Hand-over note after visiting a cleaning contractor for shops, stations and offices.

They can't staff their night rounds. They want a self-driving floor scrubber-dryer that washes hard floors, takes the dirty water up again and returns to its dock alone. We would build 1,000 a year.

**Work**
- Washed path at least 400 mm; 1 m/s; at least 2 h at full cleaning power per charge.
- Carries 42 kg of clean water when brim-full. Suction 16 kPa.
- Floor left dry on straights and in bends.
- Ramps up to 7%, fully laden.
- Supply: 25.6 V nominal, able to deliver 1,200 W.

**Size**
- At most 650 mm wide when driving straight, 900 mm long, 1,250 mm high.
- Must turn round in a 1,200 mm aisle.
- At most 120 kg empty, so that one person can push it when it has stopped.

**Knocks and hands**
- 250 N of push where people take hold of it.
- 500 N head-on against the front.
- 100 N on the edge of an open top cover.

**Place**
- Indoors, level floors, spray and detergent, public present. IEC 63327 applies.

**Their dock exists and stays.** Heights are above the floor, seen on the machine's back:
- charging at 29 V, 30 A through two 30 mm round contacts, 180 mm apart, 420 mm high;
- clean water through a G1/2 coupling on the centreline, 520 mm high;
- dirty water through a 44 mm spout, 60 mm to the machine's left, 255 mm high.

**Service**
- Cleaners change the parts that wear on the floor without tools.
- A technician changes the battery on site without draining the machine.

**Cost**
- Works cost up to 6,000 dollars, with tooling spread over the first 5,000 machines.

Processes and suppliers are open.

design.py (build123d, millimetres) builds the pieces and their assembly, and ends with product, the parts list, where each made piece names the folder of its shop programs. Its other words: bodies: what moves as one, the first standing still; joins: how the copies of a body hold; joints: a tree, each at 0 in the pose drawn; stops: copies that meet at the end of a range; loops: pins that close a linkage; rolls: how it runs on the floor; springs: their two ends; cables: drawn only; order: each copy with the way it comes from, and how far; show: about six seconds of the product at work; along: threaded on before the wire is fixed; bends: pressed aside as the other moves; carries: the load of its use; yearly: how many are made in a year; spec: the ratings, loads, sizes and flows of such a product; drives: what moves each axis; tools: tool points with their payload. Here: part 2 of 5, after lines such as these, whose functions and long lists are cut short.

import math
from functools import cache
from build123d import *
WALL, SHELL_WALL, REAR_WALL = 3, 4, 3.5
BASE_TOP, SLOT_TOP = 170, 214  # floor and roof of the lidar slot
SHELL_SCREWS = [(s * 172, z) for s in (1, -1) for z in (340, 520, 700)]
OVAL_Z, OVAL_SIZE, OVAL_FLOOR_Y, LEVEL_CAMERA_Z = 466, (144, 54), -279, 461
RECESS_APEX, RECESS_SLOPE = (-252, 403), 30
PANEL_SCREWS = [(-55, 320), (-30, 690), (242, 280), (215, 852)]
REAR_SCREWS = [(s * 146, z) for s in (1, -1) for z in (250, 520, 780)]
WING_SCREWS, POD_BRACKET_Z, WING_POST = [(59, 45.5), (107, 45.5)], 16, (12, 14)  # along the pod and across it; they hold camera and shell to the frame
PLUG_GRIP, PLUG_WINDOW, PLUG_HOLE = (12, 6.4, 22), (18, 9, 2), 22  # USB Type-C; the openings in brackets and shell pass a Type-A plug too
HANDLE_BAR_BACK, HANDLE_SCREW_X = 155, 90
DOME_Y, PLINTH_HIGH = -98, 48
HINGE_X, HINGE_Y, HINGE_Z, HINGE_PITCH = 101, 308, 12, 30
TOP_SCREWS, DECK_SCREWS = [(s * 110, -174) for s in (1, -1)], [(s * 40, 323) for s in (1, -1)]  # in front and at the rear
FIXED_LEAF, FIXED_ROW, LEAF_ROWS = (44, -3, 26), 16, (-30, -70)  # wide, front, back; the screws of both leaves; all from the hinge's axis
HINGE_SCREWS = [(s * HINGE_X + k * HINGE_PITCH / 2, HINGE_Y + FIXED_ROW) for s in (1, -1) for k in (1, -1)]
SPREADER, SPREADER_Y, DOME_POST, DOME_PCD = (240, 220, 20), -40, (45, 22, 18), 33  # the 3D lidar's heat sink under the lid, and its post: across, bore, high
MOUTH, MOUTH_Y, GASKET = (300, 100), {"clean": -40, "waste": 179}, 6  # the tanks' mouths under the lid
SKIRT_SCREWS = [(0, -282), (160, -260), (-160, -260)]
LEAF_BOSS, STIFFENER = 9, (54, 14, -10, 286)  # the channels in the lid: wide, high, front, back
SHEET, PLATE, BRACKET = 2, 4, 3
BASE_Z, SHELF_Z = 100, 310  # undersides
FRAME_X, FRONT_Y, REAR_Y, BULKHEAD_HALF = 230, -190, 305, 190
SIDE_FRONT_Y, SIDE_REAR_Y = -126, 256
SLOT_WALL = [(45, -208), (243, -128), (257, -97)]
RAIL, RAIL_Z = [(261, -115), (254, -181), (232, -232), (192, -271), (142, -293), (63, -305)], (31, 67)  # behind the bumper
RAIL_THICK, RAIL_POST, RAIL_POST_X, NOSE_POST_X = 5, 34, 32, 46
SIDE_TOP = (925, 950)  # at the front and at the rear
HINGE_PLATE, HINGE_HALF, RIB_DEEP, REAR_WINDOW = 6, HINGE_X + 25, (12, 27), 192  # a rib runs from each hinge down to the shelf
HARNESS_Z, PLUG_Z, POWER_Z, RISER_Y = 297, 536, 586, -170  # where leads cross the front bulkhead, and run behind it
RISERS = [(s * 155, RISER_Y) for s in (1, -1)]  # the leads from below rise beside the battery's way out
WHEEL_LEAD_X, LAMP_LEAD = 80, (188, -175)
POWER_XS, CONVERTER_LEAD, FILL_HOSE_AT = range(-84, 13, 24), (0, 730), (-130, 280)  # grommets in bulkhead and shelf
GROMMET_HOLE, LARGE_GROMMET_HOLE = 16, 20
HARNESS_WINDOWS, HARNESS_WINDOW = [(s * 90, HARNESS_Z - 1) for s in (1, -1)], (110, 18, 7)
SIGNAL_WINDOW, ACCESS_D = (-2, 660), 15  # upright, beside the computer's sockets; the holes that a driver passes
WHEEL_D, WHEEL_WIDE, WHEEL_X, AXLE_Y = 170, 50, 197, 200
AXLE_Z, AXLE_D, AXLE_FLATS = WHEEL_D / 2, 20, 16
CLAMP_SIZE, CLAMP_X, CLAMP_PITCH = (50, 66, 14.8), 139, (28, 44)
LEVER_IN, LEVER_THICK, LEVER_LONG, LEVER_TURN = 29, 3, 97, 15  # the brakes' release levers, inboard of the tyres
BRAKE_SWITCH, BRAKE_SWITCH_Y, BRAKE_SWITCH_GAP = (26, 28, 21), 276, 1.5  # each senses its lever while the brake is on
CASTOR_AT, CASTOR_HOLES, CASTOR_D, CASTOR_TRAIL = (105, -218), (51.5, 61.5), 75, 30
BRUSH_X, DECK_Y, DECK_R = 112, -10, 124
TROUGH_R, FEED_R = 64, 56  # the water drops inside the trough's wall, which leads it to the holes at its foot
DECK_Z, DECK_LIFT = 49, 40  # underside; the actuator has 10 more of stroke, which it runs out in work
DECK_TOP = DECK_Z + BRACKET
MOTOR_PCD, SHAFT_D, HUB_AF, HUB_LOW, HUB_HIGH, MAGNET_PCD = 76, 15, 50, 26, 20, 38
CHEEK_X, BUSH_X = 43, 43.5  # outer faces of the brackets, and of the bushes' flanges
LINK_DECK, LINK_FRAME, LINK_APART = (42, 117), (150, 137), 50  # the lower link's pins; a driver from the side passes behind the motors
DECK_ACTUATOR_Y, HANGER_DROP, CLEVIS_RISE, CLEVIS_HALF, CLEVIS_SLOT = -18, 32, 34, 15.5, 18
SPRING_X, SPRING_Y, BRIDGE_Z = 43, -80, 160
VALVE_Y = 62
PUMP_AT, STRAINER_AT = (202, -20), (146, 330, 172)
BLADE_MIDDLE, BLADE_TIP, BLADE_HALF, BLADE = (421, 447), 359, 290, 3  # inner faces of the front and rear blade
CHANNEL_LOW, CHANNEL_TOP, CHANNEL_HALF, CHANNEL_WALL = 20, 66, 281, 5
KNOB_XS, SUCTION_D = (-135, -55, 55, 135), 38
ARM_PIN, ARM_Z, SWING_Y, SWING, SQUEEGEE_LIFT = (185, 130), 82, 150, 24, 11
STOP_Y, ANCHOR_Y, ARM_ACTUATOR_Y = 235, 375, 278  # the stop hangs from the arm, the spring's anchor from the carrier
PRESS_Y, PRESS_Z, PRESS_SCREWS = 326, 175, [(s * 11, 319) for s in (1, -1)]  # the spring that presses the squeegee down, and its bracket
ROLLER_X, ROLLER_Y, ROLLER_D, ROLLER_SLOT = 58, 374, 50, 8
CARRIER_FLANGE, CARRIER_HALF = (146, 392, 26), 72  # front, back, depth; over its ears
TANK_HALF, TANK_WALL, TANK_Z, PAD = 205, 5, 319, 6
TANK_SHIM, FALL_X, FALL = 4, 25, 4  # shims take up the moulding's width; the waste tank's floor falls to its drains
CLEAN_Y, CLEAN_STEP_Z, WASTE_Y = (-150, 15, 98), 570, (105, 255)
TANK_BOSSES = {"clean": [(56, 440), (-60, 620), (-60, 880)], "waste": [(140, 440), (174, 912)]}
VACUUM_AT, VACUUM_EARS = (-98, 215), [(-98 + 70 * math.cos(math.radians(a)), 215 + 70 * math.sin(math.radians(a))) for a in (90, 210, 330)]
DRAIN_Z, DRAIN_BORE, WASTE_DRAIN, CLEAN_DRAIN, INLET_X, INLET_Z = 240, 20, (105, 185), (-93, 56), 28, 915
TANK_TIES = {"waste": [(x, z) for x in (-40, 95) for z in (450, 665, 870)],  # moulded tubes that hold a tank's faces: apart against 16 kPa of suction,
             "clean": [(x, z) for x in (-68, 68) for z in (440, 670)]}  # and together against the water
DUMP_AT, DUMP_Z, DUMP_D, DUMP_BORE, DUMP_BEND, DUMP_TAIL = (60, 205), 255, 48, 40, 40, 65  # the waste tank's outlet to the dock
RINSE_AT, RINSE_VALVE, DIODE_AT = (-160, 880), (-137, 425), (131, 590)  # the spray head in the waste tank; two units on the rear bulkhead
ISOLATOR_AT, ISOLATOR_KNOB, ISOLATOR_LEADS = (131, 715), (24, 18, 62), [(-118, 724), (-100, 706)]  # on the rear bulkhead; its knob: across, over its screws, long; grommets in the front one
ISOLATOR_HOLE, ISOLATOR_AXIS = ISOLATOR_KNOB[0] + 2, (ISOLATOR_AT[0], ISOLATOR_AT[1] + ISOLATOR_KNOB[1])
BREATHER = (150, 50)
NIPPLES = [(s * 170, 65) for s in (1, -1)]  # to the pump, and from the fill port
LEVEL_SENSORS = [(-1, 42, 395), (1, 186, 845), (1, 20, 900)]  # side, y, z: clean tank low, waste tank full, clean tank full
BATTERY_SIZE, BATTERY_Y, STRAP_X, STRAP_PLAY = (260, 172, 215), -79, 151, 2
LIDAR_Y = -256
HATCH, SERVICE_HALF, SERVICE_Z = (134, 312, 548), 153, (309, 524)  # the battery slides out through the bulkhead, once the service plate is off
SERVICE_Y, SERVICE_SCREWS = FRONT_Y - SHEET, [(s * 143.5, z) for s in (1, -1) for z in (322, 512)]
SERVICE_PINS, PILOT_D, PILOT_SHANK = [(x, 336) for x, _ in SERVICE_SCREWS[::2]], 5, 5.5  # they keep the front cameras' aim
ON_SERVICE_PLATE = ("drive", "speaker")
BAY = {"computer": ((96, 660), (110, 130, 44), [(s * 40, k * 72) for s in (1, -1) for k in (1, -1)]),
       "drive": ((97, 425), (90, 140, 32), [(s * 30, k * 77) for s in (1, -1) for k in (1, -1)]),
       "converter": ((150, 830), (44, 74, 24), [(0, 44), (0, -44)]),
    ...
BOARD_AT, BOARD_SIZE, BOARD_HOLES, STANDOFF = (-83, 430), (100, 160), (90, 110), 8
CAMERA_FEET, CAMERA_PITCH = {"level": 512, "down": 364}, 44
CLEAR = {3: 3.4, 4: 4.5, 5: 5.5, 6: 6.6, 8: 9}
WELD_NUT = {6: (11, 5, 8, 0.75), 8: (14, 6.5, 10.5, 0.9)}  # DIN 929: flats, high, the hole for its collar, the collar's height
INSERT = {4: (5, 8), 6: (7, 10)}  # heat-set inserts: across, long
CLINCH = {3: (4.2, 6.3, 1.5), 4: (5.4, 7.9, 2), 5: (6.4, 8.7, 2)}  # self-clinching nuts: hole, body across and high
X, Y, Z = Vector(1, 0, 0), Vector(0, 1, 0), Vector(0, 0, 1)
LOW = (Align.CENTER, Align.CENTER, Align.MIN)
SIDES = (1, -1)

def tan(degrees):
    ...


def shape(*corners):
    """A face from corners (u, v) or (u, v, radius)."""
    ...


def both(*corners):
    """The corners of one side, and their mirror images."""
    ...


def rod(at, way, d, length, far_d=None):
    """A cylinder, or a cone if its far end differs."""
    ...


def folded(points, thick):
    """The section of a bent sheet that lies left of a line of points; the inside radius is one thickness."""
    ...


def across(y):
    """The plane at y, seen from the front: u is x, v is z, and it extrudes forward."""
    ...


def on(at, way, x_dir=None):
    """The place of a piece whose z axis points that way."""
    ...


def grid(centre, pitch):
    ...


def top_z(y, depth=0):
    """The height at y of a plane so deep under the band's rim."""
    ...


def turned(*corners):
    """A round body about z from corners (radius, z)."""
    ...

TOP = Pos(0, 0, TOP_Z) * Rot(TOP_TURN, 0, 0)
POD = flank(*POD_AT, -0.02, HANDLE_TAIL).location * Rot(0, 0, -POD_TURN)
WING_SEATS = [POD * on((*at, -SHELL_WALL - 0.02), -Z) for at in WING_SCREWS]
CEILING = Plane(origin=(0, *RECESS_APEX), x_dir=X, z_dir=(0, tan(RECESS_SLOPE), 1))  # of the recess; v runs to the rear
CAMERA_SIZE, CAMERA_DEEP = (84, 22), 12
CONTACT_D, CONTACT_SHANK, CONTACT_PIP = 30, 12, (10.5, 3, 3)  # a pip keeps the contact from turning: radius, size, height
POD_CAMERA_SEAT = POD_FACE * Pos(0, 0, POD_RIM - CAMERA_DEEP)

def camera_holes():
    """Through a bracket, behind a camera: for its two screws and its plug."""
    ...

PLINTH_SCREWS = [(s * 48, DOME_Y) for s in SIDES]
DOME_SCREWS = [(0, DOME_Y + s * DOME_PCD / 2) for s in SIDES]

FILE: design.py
PLINTH_ROWS = [(0, 0, 72, 95), (16, 0, 70, 93), (18, 0, 67, 90), (19, 7, 55, 76), (27, 10, 49, 65), (35, 7, 41, 49), (41, 2, 35, 38), (PLINTH_HIGH, 0, 31, 31)]  # height, shift back, half axes
CHEEK_PROUD, CHEEK_EDGE = 2.5, [(-78, 17.5), (-58, 26, 30), (-36, 35, 60), (14, 38, 90), (62, 27, 60), (90, 17.5)]  # the arched cheek on each side of the cone


def plinth_cone(wall, rows):
    with BuildPart() as cone:
        for z, y, a, b in rows:
            with BuildSketch(Plane.XY.offset(z - max(wall, 0) * (0.75 if 0 < z < PLINTH_HIGH else 1))):
                with Locations((0, y)):
                    Ellipse(a - 0.85 * wall, b - 0.85 * wall + 0.01)
        loft(ruled=True)
    return cone.part


def plinth_body(wall):
    """A step, and on it the cone that carries the dome."""
    with BuildPart() as body:
        add(plinth_cone(wall - CHEEK_PROUD, [(10, *PLINTH_ROWS[3][1:]), *PLINTH_ROWS[3:]]))
        with BuildSketch(Plane.YZ):
            add(shape((CHEEK_EDGE[0][0], 0), *((y, z - wall, *r) for y, z, *r in CHEEK_EDGE), (CHEEK_EDGE[-1][0], 0)))
        extrude(amount=80, both=True, mode=Mode.INTERSECT)
        add(plinth_cone(wall, PLINTH_ROWS))
    return body.part


def make_plinth():
    with BuildPart() as plinth:
        add(plinth_body(0) - plinth_body(2.5))
        for x, _ in PLINTH_SCREWS:
            add(rod((x, 0, 0), Z, 8, 40, 9) & plinth_body(1.2))
            add(rod((x, 0, 0), Z, 3.4, 22, 3.2), mode=Mode.SUBTRACT)
        with BuildSketch(Plane.XY.offset(PLINTH_HIGH + 1)):
            Circle(21.5)
        extrude(amount=-5, mode=Mode.SUBTRACT)
    return plinth.part


def make_heat_spreader():
    """The 3D lidar stands on it and sheds its 7 W through the lid's top, at about 20 K over the room."""
    with BuildPart() as spreader:
        with BuildSketch():
            with Locations((0, SPREADER_Y)):
                RectangleRounded(*SPREADER)
            for d, places in ((LARGE_GROMMET_HOLE, [(0, DOME_Y)]), (CLEAR[4], PLINTH_SCREWS + DOME_SCREWS)):
                with Locations(*places):
                    Circle(d / 2, mode=Mode.SUBTRACT)
        extrude(amount=SHEET)
    return spreader.part


def make_dome_post():
    """It leads the lidar's heat down to the spreader; both faces have thermal paste. Its bore passes the lead's plug."""
    outside, bore, high = DOME_POST
    with BuildPart() as post:
        with BuildSketch():
            Circle(outside / 2)
            Circle(bore / 2, mode=Mode.SUBTRACT)
            with GridLocations(0, DOME_PCD, 1, 2):
                Circle(CLEAR[4] / 2, mode=Mode.SUBTRACT)
        extrude(amount=high)
    return post.part


# ---------------------------------------------------------------- the welded frame


def clamp_screws(side):
    return grid((side * CLAMP_X, AXLE_Y), CLAMP_PITCH)


def castor_screws(side):
    return grid((side * CASTOR_AT[0], CASTOR_AT[1]), CASTOR_HOLES)


PLATE_GROMMETS = [(WHEEL_LEAD_X, AXLE_Y), (-WHEEL_LEAD_X, AXLE_Y), LAMP_LEAD]
PUMP_SCREWS = [(PUMP_AT[0], PUMP_AT[1] + s * 62) for s in SIDES]
LIDAR_SCREWS = [(s * 40, LIDAR_Y) for s in SIDES]
STRAP_SCREWS = [(s * STRAP_X, BATTERY_Y) for s in SIDES]
BOARD_SCREWS = grid(BOARD_AT, BOARD_HOLES)
BAY_SCREWS, PLATE_SCREWS = ([(at[0] + u, at[1] + v) for name, (at, _, holes) in BAY.items() if (name in ON_SERVICE_PLATE) == low for u, v in holes] for low in (False, True))
POWER_HOLES = [*((x, POWER_Z) for x in POWER_XS), CONVERTER_LEAD, *ISOLATOR_LEADS]
STRAINER_SCREWS = [(STRAINER_AT[0] + s * 9, STRAINER_AT[2] + 22) for s in SIDES]
CAMERA_SCREWS = [(s * CAMERA_PITCH / 2, z) for s in SIDES for z in CAMERA_FEET.values()]
BRAKE_SWITCH_X = WHEEL_X - LEVER_IN - BRAKE_SWITCH_GAP - BRAKE_SWITCH[0] / 2
SWITCH_SCREWS = [(s * BRAKE_SWITCH_X, BRAKE_SWITCH_Y + k * 8) for s in SIDES for k in SIDES]
DUMP_SCREWS = [(DUMP_AT[0] + s * 13, PRESS_SCREWS[0][1]) for s in SIDES]
UNIT_PITCH = 26
UNIT_SCREWS = [(x + s * UNIT_PITCH / 2, z) for x, z in (RINSE_VALVE, DIODE_AT, ISOLATOR_AT) for s in SIDES]


def in_side_frame(place):
    """Where the axis of a place on the left flank meets the middle of the side frame."""
    axis = Plane(place)
    return tuple(axis.origin + axis.z_dir * ((FRAME_X - SHEET / 2 - axis.origin.X) / axis.z_dir.X))[1:]


def make_base_plate():
    inside, outside = WHEEL_X - WHEEL_WIDE / 2 - 5, WHEEL_X + WHEEL_WIDE / 2 + 4
    with BuildPart() as plate:
        with BuildSketch(Plane.XY.offset(BASE_Z)):
            add(shape(*both((110, -294, 20), (184, -268, 10), (190, -215, 10), (232, -165, 10), (257, -150, 10), (259, 170, 20), (248, SIDE_REAR_Y + 4, 6), (outside, SIDE_REAR_Y + 4, 4),
                            (outside, AXLE_Y - 91, 5), (inside, AXLE_Y - 91, 5), (inside, REAR_Y + 8, 6), (56, REAR_Y + 8, 6), (56, 166, 6))))
            add(shape(*both((172, -108, 30), (172, 84, 30), (54, 84, 10), (54, 120, 8))), mode=Mode.SUBTRACT)
            for d, screws in ((WELD_NUT[8][2], clamp_screws), (CLEAR[8], castor_screws)):
                with Locations(*screws(1), *screws(-1)):
                    Circle(d / 2, mode=Mode.SUBTRACT)
            with Locations(*SKIRT_SCREWS, *PUMP_SCREWS, *SWITCH_SCREWS):
                Circle(4 / 2, mode=Mode.SUBTRACT)
            with Locations(*PLATE_GROMMETS):
                Circle(LARGE_GROMMET_HOLE / 2, mode=Mode.SUBTRACT)
        extrude(amount=PLATE)
    return plate.part


@cache
def make_side_frame():
    """Drawn flat: u runs to the rear, v up."""
    foot = BASE_Z + PLATE
    with BuildPart() as side:
        with BuildSketch():
            add(shape((SIDE_FRONT_Y, foot), (SIDE_REAR_Y, foot), (SIDE_REAR_Y, 365, 5), (224, 365, 5), (210, 205, 15), (154, 205, 15), (206, 795, 20), (SIDE_REAR_Y, 805, 5), (SIDE_REAR_Y, SIDE_TOP[1], 5), (SIDE_FRONT_Y, SIDE_TOP[0], 5)))
            for y0, y1, z0, z1 in ((-95, 110, 125, 285), (-90, 10, 350, 585), (65, 115, 335, 385), (30, 140, 475, 815), (-90, 5, 720, 845)):
                add(shape((y0, z0, 14), (y1, z0, 14), (y1, z1, 14), (y0, z1, 14)), mode=Mode.SUBTRACT)
            with Locations(*PANEL_SCREWS):
                Circle(CLINCH[4][0] / 2, mode=Mode.SUBTRACT)
            with Locations(*map(in_side_frame, WING_SEATS)):
                Circle(WING_POST[0] / 2 + 0.05, mode=Mode.SUBTRACT)
            with Locations(in_side_frame(POD * POD_CAMERA_SEAT)):  # the shoulder camera's lead and plug
                Circle(PLUG_HOLE / 2 + 1, mode=Mode.SUBTRACT)
            with Locations(*TANK_BOSSES["clean"], *TANK_BOSSES["waste"]):
                Circle(CLEAR[6] / 2, mode=Mode.SUBTRACT)
            with Locations(*[(y, z) for _, y, z in LEVEL_SENSORS]):
                Circle(8.2, mode=Mode.SUBTRACT)
            with Locations(*link_pins(LINK_FRAME), ARM_PIN):  # a driver reaches the pivots' screws through these
                Circle(ACCESS_D / 2, mode=Mode.SUBTRACT)
            with Locations((LINK_DECK[0], LINK_DECK[1] + 10)):
                SlotCenterToCenter(20, ACCESS_D, rotation=90, mode=Mode.SUBTRACT)
        extrude(amount=SHEET)
    return side.part


BULKHEAD_WINDOWS = [*((*at, *HARNESS_WINDOW) for at in HARNESS_WINDOWS), (0, 250, 40, 24, 7), (0, (HATCH[1] + HATCH[2]) / 2, 2 * HATCH[0], HATCH[2] - HATCH[1], 4),
                    (*SIGNAL_WINDOW, HARNESS_WINDOW[1], HARNESS_WINDOW[0], HARNESS_WINDOW[2]), (0, 840, 240, 130, 7)]


def make_front_bulkhead():
    inner, flange_y = FRAME_X - SHEET, FRONT_Y + 30
    with BuildPart() as wall:
        with BuildSketch(Plane.XY.offset(SLOT_TOP + SHEET)):
            add(folded(both((-inner, SIDE_FRONT_Y + 22), (-inner, SIDE_FRONT_Y), (-BULKHEAD_HALF, FRONT_Y)), SHEET))
        extrude(amount=SIDE_TOP[0] - SLOT_TOP - SHEET)
        with BuildSketch(Plane.YZ):  # the flange that carries the top cover
            add(folded([(flange_y, top_z(flange_y, WALL)), (FRONT_Y, top_z(FRONT_Y, WALL)), (FRONT_Y, SIDE_TOP[0])], SHEET))
        extrude(amount=140, both=True)
        add([rod((TOP * Pos(x, y, 0)).position, -Plane(TOP).z_dir, CLINCH[5][0], 8) for x, y in TOP_SCREWS], mode=Mode.SUBTRACT)
        with BuildSketch(across(FRONT_Y + SHEET)):
            for d, places in ((CLINCH[5][0], SHELL_SCREWS), (CLINCH[4][0], BAY_SCREWS + SERVICE_SCREWS), (PILOT_SHANK, SERVICE_PINS), (GROMMET_HOLE, POWER_HOLES)):
                with Locations(*places):
                    Circle(d / 2)
            for x, z, *size in BULKHEAD_WINDOWS:
                with Locations((x, z)):
                    RectangleRounded(*size)
        extrude(amount=SHEET, mode=Mode.SUBTRACT)
    return wall.part


def make_service_plate():
    """It shuts the battery's hatch, and carries wheel drive, board, speaker and front cameras."""
    with BuildPart() as plate:
        with BuildSketch(across(FRONT_Y)):
            add(shape(*both(*[(SERVICE_HALF, z, 5) for z in SERVICE_Z])))
            for d, places in ((CLEAR[4], SERVICE_SCREWS), (CLINCH[4][0], PLATE_SCREWS + CAMERA_SCREWS), (CLINCH[3][0], BOARD_SCREWS)):
                with Locations(*places):
                    Circle(d / 2, mode=Mode.SUBTRACT)
            with Locations(SERVICE_PINS[0]):
                Circle(PILOT_D / 2 + 0.1, mode=Mode.SUBTRACT)
            with Locations(SERVICE_PINS[1]):
                SlotCenterToCenter(2, PILOT_D + 0.2, mode=Mode.SUBTRACT)
        extrude(amount=SHEET)
    return plate.part


def make_rear_bulkhead():
    inner, foot, half = FRAME_X - SHEET, BASE_Z + PLATE, 166
    top, shoulder = top_z(REAR_Y - SHEET, WALL + HINGE_PLATE), SIDE_TOP[1] - 15
    with BuildPart() as wall:
        with BuildSketch(Plane.XY.offset(foot)):
            add(folded(both((inner, SIDE_REAR_Y - 20), (inner, SIDE_REAR_Y), (BULKHEAD_HALF, REAR_Y)), SHEET))
        extrude(amount=shoulder - foot)
        with BuildSketch(across(REAR_Y + 1)):
            add(shape(*both((126, SHELF_Z - 8, 20), (126, foot), (half, foot), (half, SHELF_Z - 5, 10), (240, SHELF_Z - 5), (240, 360), (half, 360, 10), (half, 830, 10), (240, 830), (240, 1000))))
        extrude(amount=100, mode=Mode.INTERSECT)
        with BuildSketch(across(REAR_Y)):  # the web under the hinge plate
            add(shape(*both((HINGE_HALF + 20, shoulder), (HINGE_HALF, top))))
        extrude(amount=SHEET)
        with BuildSketch(across(REAR_Y)):
            for d, places in ((CLINCH[5][0], REAR_SCREWS + PRESS_SCREWS + DUMP_SCREWS), (CLINCH[4][0], STRAINER_SCREWS), (CLEAR[4], UNIT_SCREWS), (ISOLATOR_HOLE, [ISOLATOR_AXIS])):
                with Locations(*places):
                    Circle(d / 2)
            for z, high in ((452, 250), (740, 270)):
                with Locations((0, z)):
                    RectangleRounded(REAR_WINDOW, high, 25)
        extrude(amount=SHEET, mode=Mode.SUBTRACT)
    return wall.part


def make_hinge_plate():
    """The lid's hinges are screwed to it, steel on steel; drawn in the plane of the top cover."""
    back = HINGE_Y + FIXED_LEAF[2]
    with BuildPart() as plate:
        with BuildSketch():
            add(shape(*both((HINGE_HALF, REAR_Y - SHEET - 2, 2), (HINGE_HALF, back, 5))))
            with Locations(*HINGE_SCREWS, *DECK_SCREWS):
                Circle(5 / 2, mode=Mode.SUBTRACT)
        extrude(amount=HINGE_PLATE)
    return plate.part


@cache
def make_hinge_rib():
    """It takes a push on the open lid down the rear bulkhead; drawn flat: u runs to the rear, v up."""
    foot, back = (REAR_Y + deep for deep in RIB_DEEP)
    with BuildPart() as rib:
        with BuildSketch():
            add(shape((REAR_Y, SHELF_Z - 5), (foot, SHELF_Z - 5, 3), (back, 800), *[(y, top_z(y, WALL + HINGE_PLATE)) for y in (back, REAR_Y)]))
        extrude(amount=PLATE)
    return rib.part


def make_shelf():
    inner = FRAME_X - SHEET
    with BuildPart() as shelf:
        with BuildSketch(Plane.XY.offset(SHELF_Z)):
            add(shape(*both((180, FRONT_Y + SHEET), (215, -120, 8), (215, -98, 4), (inner, -98), (inner, 152), (195, 152, 10), (195, 235, 10), (178, REAR_Y - SHEET))))
            with Locations(*PUMP_SCREWS):
                Circle(ACCESS_D / 2, mode=Mode.SUBTRACT)
            with Locations(*[(s * 70, BATTERY_Y) for s in SIDES]):
                RectangleRounded(80, 110, 15, mode=Mode.SUBTRACT)
            with Locations(VACUUM_AT):
                Circle(30, mode=Mode.SUBTRACT)
            with Locations(*NIPPLES):
                Circle(14, mode=Mode.SUBTRACT)
            with Locations(FILL_HOSE_AT, *RISERS):
                Circle(LARGE_GROMMET_HOLE / 2, mode=Mode.SUBTRACT)
            with Locations((WASTE_DRAIN[0] + 12, WASTE_DRAIN[1])):
                SlotOverall(76, 46, mode=Mode.SUBTRACT)
            with Locations((DUMP_AT[0], DUMP_AT[1] + 22)):
                RectangleRounded(DUMP_D + 6, 100, 8, mode=Mode.SUBTRACT)
            with Locations((CLEAN_DRAIN[0], CLEAN_DRAIN[1] + 12)):
                SlotOverall(76, 46, rotation=90, mode=Mode.SUBTRACT)
            with Locations(*STRAP_SCREWS):
                Circle(CLINCH[5][0] / 2, mode=Mode.SUBTRACT)
            with Locations(*VACUUM_EARS):
                Circle(CLEAR[5] / 2, mode=Mode.SUBTRACT)
        extrude(amount=BRACKET)
    return shelf.part


def make_lidar_shelf():
    with BuildPart() as shelf:
        with BuildSketch(Plane.XY.offset(SLOT_TOP)):
            add(shape(*both((100, -292, 80), (170, -272, 80), (220, -235, 80), (246, -186, 80), (255, -130, 80), (256, -100, 3), (FRAME_X, -100), (FRAME_X, SIDE_FRONT_Y))))
            with Locations((0, LIDAR_Y)):
                Circle(29.5, mode=Mode.SUBTRACT)
            with Locations(*LIDAR_SCREWS):
                Circle(CLINCH[4][0] / 2, mode=Mode.SUBTRACT)
        extrude(amount=SHEET)
    return shelf.part


def make_slot_wall():
    with BuildPart() as wall:
        with BuildSketch(Plane.XY.offset(BASE_TOP + 1)):
            add(folded([*((-x, y) for x, y in reversed(SLOT_WALL)), *SLOT_WALL], SHEET))
        extrude(amount=SLOT_TOP - BASE_TOP - 1)
    return wall.part


def flat_post(wide, high):
    """Drawn flat, with the middle of its foot at the origin."""
    with BuildPart() as post:
        with BuildSketch():
            Rectangle(wide, high, align=(Align.CENTER, Align.MIN))
        extrude(amount=PLATE)
    return post.part


@cache
def make_axle_post():
    return flat_post(40, SHELF_Z - BASE_Z - PLATE)


@cache
def make_nose_post():
    """It leads the castors' load up into the front bulkhead."""
    return flat_post(40, SLOT_TOP - BASE_Z - PLATE)


@cache
def make_rail_post():
    return flat_post(RAIL_POST, BASE_Z - RAIL_Z[0])


def make_battery_stop():
    return flat_post(120, 25)


def make_bumper_rail():
    """The base cover bears on it when the bumper is struck."""
    with BuildPart() as rail:
        with BuildSketch(Plane.XY.offset(RAIL_Z[0])):
            add(folded([*((-x, y) for x, y in RAIL), *reversed(RAIL)], RAIL_THICK))
        extrude(amount=RAIL_Z[1] - RAIL_Z[0])
    return rail.part


@cache
def make_lid_stiffener():
    """A channel that takes a hinge's torque far into the lid."""
    wide, high, front, back = STIFFENER
    with BuildPart() as stiffener:
        with BuildSketch(across(back)):
            add(folded([(-wide / 2, high), (-wide / 2, 0), (wide / 2, 0), (wide / 2, high)], SHEET))
        extrude(amount=back - front)
        with Locations(*[(0, HINGE_Y + row, 0) for row in LEAF_ROWS]):
            with GridLocations(HINGE_PITCH, 0, 2, 1):
                Cylinder(CLEAR[5] / 2, 10, mode=Mode.SUBTRACT)
    return stiffener.part


def channel(half, floor_z, top, side_view, holes):
    """A U of bracket sheet along y, cut to a side view, with holes (y, z, d) through both cheeks."""
    with BuildPart() as u:
        with BuildSketch(across(350)):
            add(folded([(-half, top), (-half, floor_z), (half, floor_z), (half, top)], BRACKET))
        extrude(amount=700)
        with BuildSketch(Plane.YZ):
            add(shape(*side_view))
            for y, z, d in holes:
                with Locations((y, z)):
                    Circle(d / 2, mode=Mode.SUBTRACT)
        extrude(amount=half + 1, both=True, mode=Mode.INTERSECT)
    return u.part


def link_pins(lower):
    return [lower, (lower[0], lower[1] + LINK_APART)]

def make_link_bracket():
    foot, top = BASE_Z + PLATE, LINK_FRAME[1] + LINK_APART + 10
    side_view = [(124, foot), (162, foot), (162, foot + 13, 3), (ARM_PIN[0] + 12, foot + 13, 10), (ARM_PIN[0] + 12, ARM_PIN[1] + 12, 10), (164, top, 10), (134, top, 10), (124, foot + 30, 10)]
    return channel(CHEEK_X, foot, top + 5, side_view, [(*at, WELD_NUT[6][2]) for at in (*link_pins(LINK_FRAME), ARM_PIN)])


@cache
def make_hanger():
    """The fork that an actuator hangs in, drawn upside down."""
    return channel(CLEVIS_HALF, 0, 60, [(-14, 0), (14, 0), (14, HANGER_DROP + 9, 8), (-14, HANGER_DROP + 9, 8)], [(0, HANGER_DROP, 6.2)])


def make_spring_bridge():
    foot = BASE_Z + PLATE
    with BuildPart() as bridge:
        with BuildSketch(Plane.YZ):
            add(folded([(-140, foot), (-111, foot), (-111, BRIDGE_Z), (SPRING_Y + 20, BRIDGE_Z)], BRACKET))
        extrude(amount=SPRING_X + 20, both=True)
        with Locations(*[(s * SPRING_X, SPRING_Y, BRIDGE_Z) for s in SIDES]):
            Cylinder(CLEAR[5] / 2, 10, mode=Mode.SUBTRACT)
        with BuildSketch(Plane.XY.offset(BRIDGE_Z)):  # the deck's actuator rises through this notch
            with Locations((0, SPRING_Y + 22)):
                RectangleRounded(48, 48, 10)
        extrude(amount=BRACKET, mode=Mode.SUBTRACT)
    return bridge.part


def make_press_bracket():
    """The upper end of the squeegee's spring bears on it."""
    with BuildPart() as bracket:
        with BuildSketch(Plane.YZ):
            add(folded([(REAR_Y, PRESS_SCREWS[0][1] + 7), (REAR_Y, PRESS_Z), (PRESS_Y + 18, PRESS_Z)], BRACKET))
        extrude(amount=20, both=True)
        add([rod((0, PRESS_Y, PRESS_Z), Z, CLEAR[5], BRACKET), *(rod((x, REAR_Y, z), Y, CLEAR[5], BRACKET) for x, z in PRESS_SCREWS)], mode=Mode.SUBTRACT)
    return bracket.part


HANDLE_BAR = [(FRAME_X + BRACKET, -112), (FRAME_X + BRACKET, 35), (202, 103), (106, HANDLE_BAR_BACK)]
GRIP_Y, GRIP_D, GRIP_WALL = 85, 22, 1.5
GRIP_MITRE = math.degrees(math.atan2(HANDLE_BAR[1][0] - HANDLE_BAR[2][0], HANDLE_BAR[2][1] - HANDLE_BAR[1][1]))
GRIP_HALF = HANDLE_BAR[1][0] - (GRIP_Y - HANDLE_BAR[1][1]) * tan(GRIP_MITRE) - BRACKET / math.cos(math.radians(GRIP_MITRE))


def make_handle_bar():
    with BuildPart() as bar:
        with BuildSketch():
            add(folded(both(*HANDLE_BAR), BRACKET))
        extrude(amount=18, both=True)
        add([rod((s * HANDLE_SCREW_X, HANDLE_BAR_BACK + 1, 0), -Y, CLINCH[5][0], 6) for s in SIDES], mode=Mode.SUBTRACT)
    return bar.part


def make_grip_tube():
    with BuildPart() as tube:
        with BuildSketch(Plane.YZ):
            Circle(GRIP_D / 2)
            Circle(GRIP_D / 2 - GRIP_WALL, mode=Mode.SUBTRACT)
        extrude(amount=GRIP_HALF + 20, both=True)
        with BuildSketch():
            add(shape(*both(*[(GRIP_HALF - y * tan(GRIP_MITRE), y) for y in (-15, 15)])))
        extrude(amount=15, both=True, mode=Mode.INTERSECT)
    return tube.part


def make_battery_strap():
    """A hoop that the battery slides under."""
    floor_z, top, half = SHELF_Z + BRACKET, SHELF_Z + BRACKET + BATTERY_SIZE[2] + STRAP_PLAY, BATTERY_SIZE[0] / 2 + SHEET + STRAP_PLAY
    with BuildPart() as strap:
        with BuildSketch(across(BATTERY_Y)):
            add(folded(both((-STRAP_X - 12, floor_z), (-half, floor_z), (-half, top)), SHEET))
        extrude(amount=18, both=True)
        with Locations(*[(x, y, floor_z) for x, y in STRAP_SCREWS]):
            Cylinder(CLEAR[5] / 2, 10, mode=Mode.SUBTRACT)
    return strap.part


CAMERAS = {"level": on((0, OVAL_FLOOR_Y + CAMERA_DEEP - 1, LEVEL_CAMERA_Z), -Y, X),
           "down": on(CEILING.from_local_coords((0, -23, CAMERA_DEEP + 4)), -CEILING.z_dir, X)}  # the middle of each camera's back


def camera_bracket(name, points):
    with BuildPart() as bracket:
        with BuildSketch(Plane.YZ):
            add(folded(points, SHEET))
        extrude(amount=31, both=True)
        add([rod((s * CAMERA_PITCH / 2, SERVICE_Y + 1, CAMERA_FEET[name]), -Y, CLEAR[4], 4) for s in SIDES], mode=Mode.SUBTRACT)
        add(CAMERAS[name] * camera_holes(), mode=Mode.SUBTRACT)
    return bracket.part


def make_level_camera_bracket():
    face_y, foot = CAMERAS["level"].position.Y + SHEET, CAMERA_FEET["level"]
    return camera_bracket("level", [(face_y, LEVEL_CAMERA_Z - 12), (face_y, foot - 22), (SERVICE_Y, foot - 22), (SERVICE_Y, foot + 10)])


def make_down_camera_bracket():
    tip = (CAMERAS["down"] * Pos(0, 13, -SHEET)).position
    tip = tip if tip.Y < CAMERAS["down"].position.Y else (CAMERAS["down"] * Pos(0, -13, -SHEET)).position
    return camera_bracket("down", [(SERVICE_Y, CAMERA_FEET["down"] - 10), (SERVICE_Y, tip.Z - (SERVICE_Y - tip.Y) * tan(RECESS_SLOPE)), (tip.Y, tip.Z)])


def clamp_section():
    half, high, slot = CLAMP_SIZE[1] / 2, CLAMP_SIZE[2], AXLE_D / 2 + 0.1
    return both((slot, BASE_Z - AXLE_Z - AXLE_FLATS / 2), (slot, high), (half, high), (half, 0))


@cache
def make_axle_clamp():
    """One half of the clamp on a hub motor's flats; its slot is on top."""
    with BuildPart() as clamp:
        with BuildSketch(Plane.YZ):
            add(shape(*clamp_section()))
        extrude(amount=CLAMP_SIZE[0] / 2, both=True)
        with GridLocations(*CLAMP_PITCH, 2, 2):
            Cylinder(CLEAR[8] / 2, 40, mode=Mode.SUBTRACT)
    return clamp.part


# ---------------------------------------------------------------- brush deck

BRUSHES = [(s * BRUSH_X, DECK_Y) for s in SIDES]
MOTOR_SCREWS = [p for at in BRUSHES for p in grid(at, (MOTOR_PCD / math.sqrt(2),) * 2)]
GUARD_SCREWS = [(s * (BRUSH_X + (DECK_R - 9) * math.cos(math.radians(a))), DECK_Y + (DECK_R - 9) * math.sin(math.radians(a))) for s in SIDES for a in (-90, 0, 90)]
NOZZLES = [(x, y + FEED_R) for x, y in BRUSHES]
VALVE_SCREWS = [(s * 10, VALVE_Y + 24) for s in SIDES]
SPRINGS = [(s * SPRING_X, SPRING_Y) for s in SIDES]
LINK_LONG = math.dist(LINK_DECK, LINK_FRAME)
LINK_TURN = math.degrees(math.atan2(LINK_FRAME[1] - LINK_DECK[1], LINK_FRAME[0] - LINK_DECK[0]))
LINK_HALF = BUSH_X + 1 + BRACKET


def make_deck_plate():
    with BuildPart() as deck:
        with BuildSketch(Plane.XY.offset(DECK_Z)):
            with Locations((0, DECK_Y)):
                SlotCenterToCenter(2 * BRUSH_X, 2 * DECK_R)
            holes = ((40.4, BRUSHES), (CLEAR[6], MOTOR_SCREWS), (CLEAR[4], GUARD_SCREWS + VALVE_SCREWS), (CLEAR[5], SPRINGS), (CLEAR[8], NOZZLES))
            for d, places in holes:
                with Locations(*places):
                    Circle(d / 2, mode=Mode.SUBTRACT)
        extrude(amount=BRACKET)
    return deck.part


def make_deck_tower():
    """An upright U, open to the rear, that the links hold the deck by."""
    top, front, back = LINK_DECK[1] + LINK_APART + 12, LINK_DECK[0] - 24, LINK_DECK[0] + 13
    with BuildPart() as tower:
        with BuildSketch(Plane.XY.offset(DECK_TOP)):
            add(folded(both((-CHEEK_X, back), (-CHEEK_X, front)), BRACKET))
        extrude(amount=top - DECK_TOP)
        with BuildSketch(Plane.YZ):
            add(shape((front, DECK_TOP), (back, DECK_TOP), (back, top, 11), (front, top)))
            with Locations(*link_pins(LINK_DECK)):  # reamed: each takes a weld nut's collar from inside, and the screw's shoulder from outside
                Circle(WELD_NUT[6][2] / 2, mode=Mode.SUBTRACT)
        extrude(amount=CHEEK_X, both=True, mode=Mode.INTERSECT)
    return tower.part


@cache
def make_clevis():
    """The fork on an actuator's rod. In work the pin runs out to the middle of the slot, so that deck or squeegee follows the floor up and down."""
    with BuildPart() as clevis:
        add(channel(CLEVIS_HALF, 0, 60, [(-12, 0), (12, 0), (12, CLEVIS_RISE + 7, 6), (-12, CLEVIS_RISE + 7, 6)], []))
        with BuildSketch(Plane.YZ):
            with Locations((0, CLEVIS_RISE - CLEVIS_SLOT / 2)):
                SlotCenterToCenter(CLEVIS_SLOT, 6.2, rotation=90)
        extrude(amount=20, both=True, mode=Mode.SUBTRACT)
    return clevis.part


@cache
def make_deck_link():
    """A pair of links bent from one sheet; y runs from the deck's pin, and the web lies below."""
    side_view = [(-11, 11, 10), (-11, -11, 10), (34, -11, 4), (38, -14), (38, -22), (70, -22), (70, -14), (74, -11, 4), (LINK_LONG + 11, -11, 10), (LINK_LONG + 11, 11, 10)]
    return channel(LINK_HALF, -22, 20, side_view, [(0, 0, 10), (LINK_LONG, 0, 10)])


def make_splash_guard():
    with BuildPart() as guard:
        with BuildSketch(Plane.XY.offset(DECK_TOP + 3)):
            with Locations((0, DECK_Y)):
                SlotCenterToCenter(2 * BRUSH_X, 2 * DECK_R + 6.4)
        extrude(amount=-DECK_TOP + 3, taper=-1)
        with BuildSketch(Plane.XY.offset(DECK_TOP)):
            with Locations((0, DECK_Y)):
                SlotCenterToCenter(2 * BRUSH_X, 2 * DECK_R + 0.4)
        extrude(amount=-DECK_TOP, taper=-1, mode=Mode.SUBTRACT)
        with BuildSketch(Plane.XY.offset(DECK_TOP)):
            with Locations((0, DECK_Y)):
                SlotCenterToCenter(2 * BRUSH_X, 2 * DECK_R - 34)
            with Locations(*GUARD_SCREWS):
                Circle(CLEAR[4] / 2)
        extrude(amount=3, mode=Mode.SUBTRACT)
    return guard.part


KEY, KEY_REACH, MAGNET = 5, 9.8, (10, 5)


@cache
def make_brush_hub():
    """Drawn as it is machined, with the magnets' pockets on top."""
    with BuildPart() as hub:
        with BuildSketch():
            RegularPolygon(HUB_AF / 2, 6, major_radius=False)
            Circle(SHAFT_D / 2, mode=Mode.SUBTRACT)
            with Locations((KEY_REACH / 2, 0)):  # keyway to DIN 6885
                Rectangle(KEY_REACH, KEY, mode=Mode.SUBTRACT)
        extrude(amount=HUB_HIGH)
        with Locations((0, 0, HUB_HIGH - MAGNET[1])):
            with PolarLocations(MAGNET_PCD / 2, 3):
                Cylinder(MAGNET[0] / 2 + 0.05, MAGNET[1], align=LOW, mode=Mode.SUBTRACT)
    return hub.part


SEAT_D, SEAT_LONG, SEAT_LEAD, DECK_SPRING = 26, 24, 3, (32, 2.5, 10, 150)  # outside, wire, active coils, free length


@cache
def make_spring_seat():
    with BuildPart() as seat:
        add(turned((2.5, 0), (SEAT_D / 2, 0), (SEAT_D / 2, SEAT_LONG - SEAT_LEAD), (SEAT_D / 2 - SEAT_LEAD, SEAT_LONG), (2.5, SEAT_LONG)))
    return seat.part


def coil(outer, wire, length):
    with BuildPart() as spring:
        with BuildSketch():
            Circle(outer / 2)
            Circle(outer / 2 - wire, mode=Mode.SUBTRACT)
        extrude(amount=length)
    return spring.part


@cache
def make_deck_spring():
    return coil(*DECK_SPRING[:2], BRIDGE_Z - DECK_TOP)


PRESS_LONG = PRESS_Z - ARM_Z - BRACKET


def make_squeegee_spring():
    """Wound as the deck's. Its 80 N and the bar's weight put 75 N on the blades, of which bending them takes 35."""
    return coil(*DECK_SPRING[:2], PRESS_LONG)


# ---------------------------------------------------------------- squeegee


def blade_circle(which):
    """Centre y and radius of the inner face of the front (0) or rear (1) blade."""
    rise = BLADE_MIDDLE[which] - BLADE_TIP - 0.3 * which
    radius = (BLADE_HALF**2 + rise**2) / (2 * rise)
    return BLADE_MIDDLE[which] - radius, radius


def blade_y(which, x, grow=0):
    centre, radius = blade_circle(which)
    return centre + math.sqrt((radius + grow) ** 2 - x**2)


def crescent(front, rear, half):
    """The plan between the two blades' faces, each grown outward."""
    arcs = [[Vector(x, blade_y(which, x, grow)) for x in (-half, 0, half)] for which, grow in ((0, -front), (1, rear))]
    return Face(Wire([Edge.make_three_point_arc(*arcs[0]), Edge.make_line(arcs[0][2], arcs[1][2]), Edge.make_three_point_arc(*arcs[1][::-1]), Edge.make_line(arcs[1][0], arcs[0][0])]))


def crescent_body(grow, half, low, top, draft=1):
    spread = (top - low) * tan(draft)
    return Solid.make_loft([crescent(grow + spread, grow + spread, half + spread).outer_wire().translate((0, 0, low)), crescent(grow, grow, half).outer_wire().translate((0, 0, top))], ruled=True)


KNOBS = [(x, (blade_y(0, x) + blade_y(1, x)) / 2) for x in KNOB_XS]
STUB_Y, STUB_TOP, ROOF_Z = sum(BLADE_MIDDLE) / 2, CHANNEL_TOP + 32, CHANNEL_TOP - CHANNEL_WALL
NOTCH, NOTCH_TURNS = (5, 6), (-21, -15, -9, -3, 3, 9, 15, 21)


def make_squeegee_channel(drilled=True):
    with BuildPart() as bar:
        add(crescent_body(BLADE + CHANNEL_WALL, CHANNEL_HALF, CHANNEL_LOW, CHANNEL_TOP))
        add(rod((0, STUB_Y, CHANNEL_TOP - 1), Z, SUCTION_D + 0.6, STUB_TOP - CHANNEL_TOP + 1, SUCTION_D - 0.8))
        add(crescent_body(BLADE, CHANNEL_HALF + 6, CHANNEL_LOW - 5, ROOF_Z), mode=Mode.SUBTRACT)
        add(rod((0, STUB_Y, ROOF_Z - 1), Z, SUCTION_D - 7.4, STUB_TOP - ROOF_Z + 2, SUCTION_D - 8.8), mode=Mode.SUBTRACT)
        if drilled:
            add([rod((*at, ROOF_Z - 1), Z, CLEAR[6], 6) for at in KNOBS], mode=Mode.SUBTRACT)
    return bar.part


CORE_HALF, CORE_HOLLOW, CORE_DRAFT, (INSERT_D, INSERT_LONG) = 275, 240, 1.8, INSERT[6]  # beyond its hollow a tongue runs out to where the blades meet
PEG, PEG_SLOT, PEG_XS = (12, 3, BLADE + 0.4), (12.6, 3.6), range(-260, 261, 65)  # at half the blades' height, so that the rear one can be turned over
CORE_LOW = (ROOF_Z - PEG[1]) / 2


def peg_turns(which):
    return [math.degrees(math.asin(x / blade_circle(which)[1])) for x in PEG_XS]


def along_blade(which, turns, z):
    """Places in the middle of a blade's thickness, about the centre of its curve."""
    return [Rot(0, 0, a) * Pos(0, blade_circle(which)[1] + (which - 0.5) * BLADE, z) for a in turns]


def make_squeegee_core(drilled=True):
    """The spreader that carries both blades on its pegs and squeezes them against the channel."""
    with BuildPart() as core:
        add(crescent_body(0, CORE_HALF, CORE_LOW, ROOF_Z, CORE_DRAFT))
        with BuildSketch(across(400)):
            for s in SIDES:
                add(shape((s * (CORE_HOLLOW + 2.5), ROOF_Z), (s * (CORE_HOLLOW + 3.5), CORE_LOW + 4, 2), (s * BLADE_HALF, CORE_LOW + 4), (s * BLADE_HALF, ROOF_Z)))
        extrude(amount=60, mode=Mode.SUBTRACT)
        add(crescent_body(-2.5, CORE_HOLLOW, CORE_LOW - 2, ROOF_Z - 3, CORE_DRAFT), mode=Mode.SUBTRACT)
        with BuildSketch(Plane.XY.offset(CORE_LOW)):
            with Locations(*[Pos(0, blade_circle(which)[0]) * place for which in (0, 1) for place in along_blade(which, peg_turns(which), 0)]):
                Rectangle(PEG[0], PEG[2])
        extrude(amount=PEG[1], taper=3)
        for x, y in KNOBS:
            add(rod((x, y, ROOF_Z - 1), -Z, 13, INSERT_LONG + 2, 12.4))
            add(rod((x, y, ROOF_Z + 1), -Z, *((INSERT_D, INSERT_LONG + 6) if drilled else (5.6, INSERT_LONG + 6, 6.2))), mode=Mode.SUBTRACT)
        with BuildSketch(Plane.XY.offset(ROOF_Z)):
            with Locations((0, STUB_Y)):
                SlotOverall(34, 19)
        extrude(amount=-4, mode=Mode.SUBTRACT)
    return core.part


def blade_turn(which):
    """Half the angle that a blade spans."""
    return math.degrees(math.asin(BLADE_HALF / blade_circle(which)[1]))


def blade(which):
    radius = blade_circle(which)[1]
    with BuildPart() as rubber:
        with BuildSketch(Plane.XZ.rotated((0, 0, 90 - blade_turn(which)))):
            with Locations((radius + (which - 0.5) * BLADE, ROOF_Z / 2)):
                Rectangle(BLADE, ROOF_Z)
        revolve(axis=Axis.Z, revolution_arc=2 * blade_turn(which))
        with Locations(*along_blade(which, peg_turns(which), ROOF_Z / 2)):
            Box(PEG_SLOT[0], 2 * BLADE, PEG_SLOT[1], mode=Mode.SUBTRACT)
        if not which:  # notches let the water in
            with Locations(*along_blade(which, NOTCH_TURNS, 0)):
                Box(NOTCH[0], 2 * BLADE, 2 * NOTCH[1], mode=Mode.SUBTRACT)
    return rubber.part


def make_front_blade():
    return blade(0)


def make_rear_blade():
    return blade(1)


STUD_D, STOP_D, STOP_COLLAR, STOP_PLAY, SLIDE_WASHER, HOLD_DOWN = 12, 14, 28, 0.5, 1.5, 3


def make_squeegee_carrier():
    """A U, open below, whose flanges bear a footstep on the lifted bar and carry the two support wheels. A snagged bar pulls out of the open slots in its ears, at about 180 N on a tip."""
    top, knob_y, neck = CHANNEL_TOP + PLATE, KNOBS[1][1], ROLLER_X - 2 * PLATE - 2
    (front, back, deep), foot = CARRIER_FLANGE, ROLLER_D / 2 - 13
    with BuildPart() as carrier:
        with BuildSketch(across(back)):
            add(folded(both((ROLLER_X, 0), (ROLLER_X, top)), PLATE))
        extrude(amount=back - front)
        with BuildSketch(Plane.YZ):
            add(shape((front, top), (front, top - deep, 10), (ROLLER_Y - 40, top - deep, 15), (ROLLER_Y - 14, foot, 8), (back, foot, 8), (back, top)))
            with Locations((ROLLER_Y, ROLLER_D / 2 + 2)):
                SlotCenterToCenter(ROLLER_SLOT, CLEAR[6], rotation=90, mode=Mode.SUBTRACT)
        extrude(amount=ROLLER_X + 1, both=True, mode=Mode.INTERSECT)
        with BuildSketch(Plane.XY.offset(CHANNEL_TOP)):
            add(shape(*both((20, SWING_Y - 28, 10), (neck, front), (neck, back + 6, 3), (CARRIER_HALF, back + 6, 12), (CARRIER_HALF, knob_y + 14, 8), (23, knob_y + 14, 4), (23, STUB_Y - 23, 15))))
        extrude(amount=PLATE)
        with BuildSketch(Plane.XY.offset(CHANNEL_TOP)):
            for d, y in ((25, SWING_Y), (CLEAR[8], ANCHOR_Y)):
                with Locations((0, y)):
                    Circle(d / 2)
            sweep = SWING - math.degrees(STOP_PLAY / (STOP_Y - SWING_Y))
            SlotArc(Edge.make_circle(STOP_Y - SWING_Y, Plane(origin=(0, SWING_Y)), 90 - sweep, 90 + sweep), STOP_D + 2 * STOP_PLAY)
            for x, y in KNOBS[1:3]:
                SlotCenterPoint((x, y + 10), (x, y), CLEAR[6])
                add(shape((x, y + 5), (x + 6, y + 15), (x - 6, y + 15)))
        extrude(amount=PLATE, mode=Mode.SUBTRACT)
    return carrier.part


STOP_FOOT = CHANNEL_TOP - 0.1 - SLIDE_WASHER  # plastic washers on the stop lie over and under the carrier, and share the bar's overhang with the pivot
COLLAR_HIGH = ARM_Z - CHANNEL_TOP - PLATE - 0.1 - SLIDE_WASHER
STOP_STUD_Z = STOP_FOOT - HOLD_DOWN


def make_stop_sleeve():
    """The swing's stop, drawn with its shank on top; its collar is bolted against the arm."""
    r, long = STOP_D / 2, ARM_Z - STOP_FOOT
    with BuildPart() as sleeve:
        add(turned((4.1, 0), (STOP_COLLAR / 2, 0), (STOP_COLLAR / 2, COLLAR_HIGH), (r, COLLAR_HIGH), (r, long - 0.5), (r - 0.5, long), (4.1, long)))
    return sleeve.part


def make_squeegee_arm():
    front, back, (y, z) = SWING_Y - 24, PRESS_Y + 18, ARM_PIN
    side_view = [(front, ARM_Z), (back, ARM_Z), (back, ARM_Z + 16, 5), (y + 40, ARM_Z + 34, 20), (y + 11, z + 12, 10), (y - 12, z + 12, 10), (y - 12, ARM_Z + 15, 3), (front, ARM_Z + 15, 3)]
    with BuildPart() as arm:
        add(channel(LINK_HALF, ARM_Z, z + 20, side_view, [(y, z, 10)]))
        with BuildSketch(Plane.XY.offset(ARM_Z)):
            with Locations((0, SWING_Y), (0, STOP_Y)):
                Circle(CLEAR[8] / 2)
            with Locations((0, PRESS_Y)):
                Circle(CLEAR[5] / 2)
        extrude(amount=BRACKET, mode=Mode.SUBTRACT)
    return arm.part


PIVOT_D, PIVOT_PLAY, PIVOT_HEAD, PIVOT_LONG = 18, 0.08, 45, ARM_Z - CHANNEL_TOP + 0.2 + SLIDE_WASHER
BUSH_D, BUSH_SPIGOT, BUSH_HIGH = 50, 25.06, ARM_Z - CHANNEL_TOP - PLATE - 0.1


def make_swing_pivot():
    r = (PIVOT_D - PIVOT_PLAY) / 2
    with BuildPart() as pivot:
        add(turned((4, -5), (PIVOT_HEAD / 2, -5), (PIVOT_HEAD / 2, 0), (r, 0), (r, PIVOT_LONG - 0.5), (r - 0.5, PIVOT_LONG), (4, PIVOT_LONG)))
    return pivot.part


def make_swing_bush():
    """Its spigot, on top as drawn, is pressed into the carrier."""
    r = BUSH_SPIGOT / 2
    with BuildPart() as bush:
        add(turned((PIVOT_D / 2, -BUSH_HIGH), (BUSH_D / 2, -BUSH_HIGH), (BUSH_D / 2, 0), (r, 0), (r, PLATE - 0.5), (r - 0.5, PLATE), (PIVOT_D / 2, PLATE)))
    return bush.part


CENTRING_SPRING = (26, 4, 17, 108)  # outside, wire, active coils, free length
CENTRING_LONG, CENTRING_Z = ANCHOR_Y - STOP_Y - STUD_D, CHANNEL_TOP - 20


def make_centring_spring():
    return coil(*CENTRING_SPRING[:2], CENTRING_LONG)


# ---------------------------------------------------------------- tanks and electrics

GASKET_SQUEEZE, TANK_TOP = 1.8, 16  # the tanks end so far under the band's rim, and may be 6 higher or lower: each cap seals on its own tank
MOUTH_CORNER, GASKET_SIZE, PAD_SIZE = 20, (MOUTH[0] + 20, MOUTH[1] + 20, 30), (90, 24, 4)


def ribbed(y, inward, heights):
    """The corners of stiffening grooves across a tank's face at y."""
    step = math.copysign(1, heights[-1] - heights[0])
    return [(y + inward * deep, z + step * dz, 22) for z in heights for deep, dz in ((0, -32), (7, -12), (7, 12), (0, 32))]


def tank_profile(name):
    top = lambda y: (y, top_z(y, TANK_TOP), 15)
    if name == "waste":
        front, back = WASTE_Y
        return [(front, TANK_Z, 18), (back, TANK_Z, 18), *ribbed(back, -1, (560, 770)), top(back), top(front), *ribbed(front, 1, (770, 560))]
    front, step, back = CLEAN_Y
    return [(step, TANK_Z, 18), (back, TANK_Z, 18), *ribbed(back, -1, (555, 770, 870)), top(back), top(front), *ribbed(front, 1, (870, 770)), (front, CLEAN_STEP_Z, 18), (step, CLEAN_STEP_Z, 18)]


TIE_WAIST_Y = {"waste": WASTE_Y[1] - 18, "clean": CLEAN_Y[2] - 18}  # where each mould parts


def tank_tie(name, x, z, wall):
    front, back = WASTE_Y if name == "waste" else (CLEAN_Y[z < CLEAN_STEP_Z], CLEAN_Y[2])
    return on((x, front, z), Y) * turned((0, -1), (25 + wall, -1), (20 + wall, TIE_WAIST_Y[name] - front), (22 + wall, back - front + 1), (0, back - front + 1))


def tank_body(name, wall=0):
    with BuildPart() as body:
        with BuildSketch(Plane.YZ):
            add(shape(*tank_profile(name)))
            if wall:
                offset(amount=-wall)
        extrude(amount=TANK_HALF - wall, both=True)
        if name == "waste":
            with BuildSketch(Plane(Pos(FALL_X, 0, TANK_Z) * Rot(0, FALL, 0) * Plane.YZ.location)):
                add(shape((WASTE_Y[0] + wall, wall, 18 - wall), (WASTE_Y[1] - wall, wall, 18 - wall), (WASTE_Y[1] - wall, 800), (WASTE_Y[0] + wall, 800)))
            extrude(amount=2 * TANK_HALF, both=True, mode=Mode.INTERSECT)
        fillet([e for f in body.faces().filter_by(Axis.X) for e in f.edges()], 14 - wall)
        add([tank_tie(name, x, z, wall) for x, z in TANK_TIES[name]], mode=Mode.SUBTRACT)
        fillet([e for f in body.faces().filter_by(Axis.Y) for wire in f.inner_wires() for e in wire.edges()], 11 - wall)
    return body.part


def floor_z(x):
    """The underside of the waste tank."""
    return TANK_Z + max(FALL_X - x, 0) * tan(FALL)


TANK_PORTS = {"clean": [((*CLEAN_DRAIN, TANK_Z), Z, 25), *(((*at, TANK_Z), Z, 12) for at in NIPPLES), ((*BREATHER, top_z(BREATHER[1], TANK_TOP)), -Z, 4)],
              "waste": [((*WASTE_DRAIN, TANK_Z), Z, 25), ((*DUMP_AT, TANK_Z), Z, DUMP_D), ((*VACUUM_AT, floor_z(VACUUM_AT[0]) - 1.5), Z, 40),
                        ((INLET_X, WASTE_Y[1], INLET_Z), -Y, 40), ((RINSE_AT[0], WASTE_Y[1], RINSE_AT[1]), -Y, 12)]}


def tank(name):
    with BuildPart() as vessel:
        add(tank_body(name) - tank_body(name, TANK_WALL))
        with BuildSketch(Plane(TOP)):
            with Locations((0, MOUTH_Y[name])):
                RectangleRounded(*MOUTH, MOUTH_CORNER)
        extrude(amount=-TANK_TOP - TANK_WALL - 2, mode=Mode.SUBTRACT)
        add([rod(Vector(at) - way, way, d, TANK_WALL + 5) for at, way, d in TANK_PORTS[name]], mode=Mode.SUBTRACT)
    return vessel.part


def make_clean_tank():
    return tank("clean")


def make_waste_tank():
    return tank("waste")


@cache
def make_tank_gasket():
    """Closed-cell EPDM foam under a cap. Suction draws the waste tank's cap down with 240 to 480 N, which squeezes it 25 to 40%; both are drawn so"""
    with BuildPart() as gasket:
        with BuildSketch():
            RectangleRounded(*GASKET_SIZE)
            RectangleRounded(*MOUTH, MOUTH_CORNER, mode=Mode.SUBTRACT)
        extrude(amount=GASKET)
    return gasket.part


CAP_DEEP = 18


def cap_dish(wall):
    """The dish of a tank cap, with the hollow bar that it is lifted by."""
    with BuildPart() as dish:
        with BuildSketch(Plane.XY.offset(1 + 3 * bool(wall))):
            RectangleRounded(MOUTH[0] - 1 - 2 * wall, MOUTH[1] - 1 - 2 * wall, MOUTH_CORNER - wall)
        extrude(amount=-CAP_DEEP - 1 - 3 * bool(wall) + wall, taper=3)
        with BuildSketch(Plane.XY.offset(-CAP_DEEP - 1)):
            SlotOverall(140 + 2 * wall, 14 + 2 * wall)
        extrude(amount=CAP_DEEP + 1 + wall, taper=3, mode=Mode.SUBTRACT)
    return dish.part


@cache
def make_tank_cap():
    with BuildPart() as cap:
        with BuildSketch():
            RectangleRounded(*GASKET_SIZE)
        extrude(amount=WALL, taper=3)
        add(cap_dish(0))
        add(cap_dish(WALL), mode=Mode.SUBTRACT)
    return cap.part


@cache
def make_tank_pad():
    with BuildPart() as pad:
        with BuildSketch():
            RectangleRounded(*PAD_SIZE)
        extrude(amount=PAD)
    return pad.part


CONTACT_HEAD, CONTACT_LONG, CONTACT_THREAD, CONTACT_RELIEF = 15, 26, 12, (10.4, 2)


@cache
def make_charging_contact():
    """Drawn with its shank on top. A nut on the shank, M12 x 1, holds it in the cover; the lug is screwed to the shank's end, metal to metal."""
    r, shank, relief, floor = CONTACT_D / 2, CONTACT_SHANK / 2, CONTACT_RELIEF[0] / 2, CONTACT_LONG - CONTACT_THREAD
    pip_r, pip_d, pip_high = CONTACT_PIP
    with BuildPart() as contact:
        add(turned((0, 0), (r, 0), (r, CONTACT_HEAD - 0.5), (r - 0.5, CONTACT_HEAD), (relief, CONTACT_HEAD), (relief, CONTACT_HEAD + CONTACT_RELIEF[1]), (shank, CONTACT_HEAD + CONTACT_RELIEF[1]),
                   (shank, CONTACT_LONG - 0.5), (shank - 0.5, CONTACT_LONG), (3, CONTACT_LONG), (3, floor), (2.5, floor), (2.5, floor - 2.5), (0, floor - 4)))
        add(Pos(0, pip_r, CONTACT_HEAD) * turned((0, 0), (pip_d / 2, 0), (pip_d / 2, -pip_high - 1.1), (0, -pip_high - 2)), mode=Mode.SUBTRACT)
    return contact.part


def make_cleaning_board():
    with BuildPart() as board:
        with BuildSketch():
            Rectangle(*BOARD_SIZE)
            with GridLocations(*BOARD_HOLES, 2, 2):
                Circle(1.6, mode=Mode.SUBTRACT)
        extrude(amount=1.6)
    return board.part


# ---------------------------------------------------------------- bought pieces

BUTTON_HEAD = {3: (5.7, 1.65), 4: (7.6, 2.2), 5: (9.5, 2.75), 6: (10.5, 3.3), 8: (14, 4.4)}  # ISO 7380: across, high
NUT = {4: (7, 3.2, 5), 6: (10, 5.2, 7), 8: (13, 6.8, 9.2)}  # ISO 10511: flats, hexagon's height, whole height


def socket(top, flats, deep):
    with BuildPart() as hollow:
        with BuildSketch(Plane.XY.offset(top)):
            RegularPolygon(flats / 2, 6, major_radius=False)
        extrude(amount=-deep)
    return hollow.part


@cache
def button_screw(d, length):
    wide, high = BUTTON_HEAD[d]
    return turned((0, -length), (d / 2, -length), (d / 2, 0), (wide / 2, 0), (wide / 2, 0.2 * high), (0.4 * wide, 0.6 * high), (0.24 * wide, high), (0, high)) - socket(high, 0.6 * d, 0.6 * high)


@cache
def cap_screw(d, length):
    return turned((0, -length), (d / 2, -length), (d / 2, 0), (0.81 * d, 0), (0.81 * d, d), (0, d)) - socket(d, 0.75 * d, d / 2)


@cache
def tapping_screw(length):
    return turned((0, -length), (0.4, -length), (2.1, 3.4 - length), (2.1, 0), (4, 0), (4, 2), (2.6, 3.4), (0, 3.4))


@cache
def shoulder_screw(shoulder, thread):
    """8 mm shoulder, M6; the origin is where the shoulder seats."""
    return turned((0, -thread), (3, -thread), (3, 0), (3.98, 0), (3.98, shoulder), (6.5, shoulder), (6.5, shoulder + 5.5), (0, shoulder + 5.5)) - socket(shoulder + 5.5, 4, 3)


@cache
def lock_nut(d):
    flats, high, whole = NUT[d]
    with BuildPart() as nut:
        add(socket(high, flats, high))
        Cylinder(0.47 * flats, whole, align=LOW)
        Hole(d / 2)
    return nut.part


@cache
def weld_nut(d):
    flats, high, hole, collar = WELD_NUT[d]
    with BuildPart() as nut:
        add([socket(high, flats, high), rod((0, 0, 0), -Z, hole - 0.08, collar)])
        Cylinder(d / 2, 3 * high, mode=Mode.SUBTRACT)
    return nut.part


@cache
def make_pilot_pin():
    """Its head is clinched into the back of a sheet."""
    r, shank = PILOT_D / 2, PILOT_SHANK / 2 + 0.03
    return turned((0, -SHEET - 0.5), (3.7, -SHEET - 0.5), (3.7, -SHEET), (shank, -SHEET), (shank, -0.2), (r, -0.2), (r, 5), (r - 1, 8), (0, 8))


@cache
def panel_nut(d):
    with BuildPart() as nut:
        add(socket(4, d + 5, 4))
        Cylinder(d / 2, 10, mode=Mode.SUBTRACT)
    return nut.part


@cache
def clinch_nut(d):
    shank, body, high = CLINCH[d]
    return turned((d / 2, -0.9), (shank / 2, -0.9), (shank / 2, 0), (body / 2, 0), (body / 2, high), (d / 2, high))


@cache
def grommet(hole, bore, panel):
    """A flange in front of the sheet, and a tapered bead that snaps out behind it."""
    r = hole / 2
    return turned((bore / 2, -panel - 3), (r - 0.5, -panel - 3), (r + 0.7, -panel - 0.5), (r + 0.7, -panel), (r, -panel), (r, 0), (r + 2.5, 0), (r + 2.5, 2, 0.8), (bore / 2, 2))


@cache
def make_edge_trim():
    """An endless rubber edging for a harness window; its flange lies on z = 0."""
    wide, high, corner = HARNESS_WINDOW
    with BuildPart() as trim:
        for grow, low, top in ((1.5, 0, 1.5), (0, -SHEET, 0), (0.5, -SHEET - 1.5, -SHEET), (-1.5, -SHEET - 1.5, 1.5)):
            with BuildSketch(Plane.XY.offset(low)):
                RectangleRounded(wide + 2 * grow, high + 2 * grow, corner + grow)
            extrude(amount=top - low, mode=Mode.SUBTRACT if grow < 0 else Mode.ADD)
    return trim.part


@cache
def make_ring_terminal():
    return ring(6.4, 12, 1.2) + Solid.make_box(6, 7, 1.2, Plane(origin=(-3, 4.5, 0))) + rod((0, 10, 3), Y, 6, 7)


@cache
def ring(bore, outside, high):
    return coil(outside, (outside - bore) / 2, high)


@cache
def disc(d, high):
    return rod((0, 0, 0), Z, d, high)


PIN_D, PIN_GRIP = 5.95, 2 * CLEVIS_HALF + 0.4


@cache
def make_clevis_pin():
    """Its groove takes an E-clip to DIN 6799, size 5."""
    r = PIN_D / 2
    with BuildPart() as pin:
        add(turned((0, -2.5), (5, -2.5), (5, 0), (r, 0), (r, PIN_GRIP), (2.5, PIN_GRIP), (2.5, PIN_GRIP + 0.8), (r, PIN_GRIP + 0.8), (r, PIN_GRIP + 2.5), (r - 0.5, PIN_GRIP + 3), (0, PIN_GRIP + 3)))
    return pin.part


@cache
def make_e_clip():
    return ring(5, 11, 0.7) - Solid.make_box(6, 4.1, 2, Plane(origin=(0, -2.05, -0.5)))
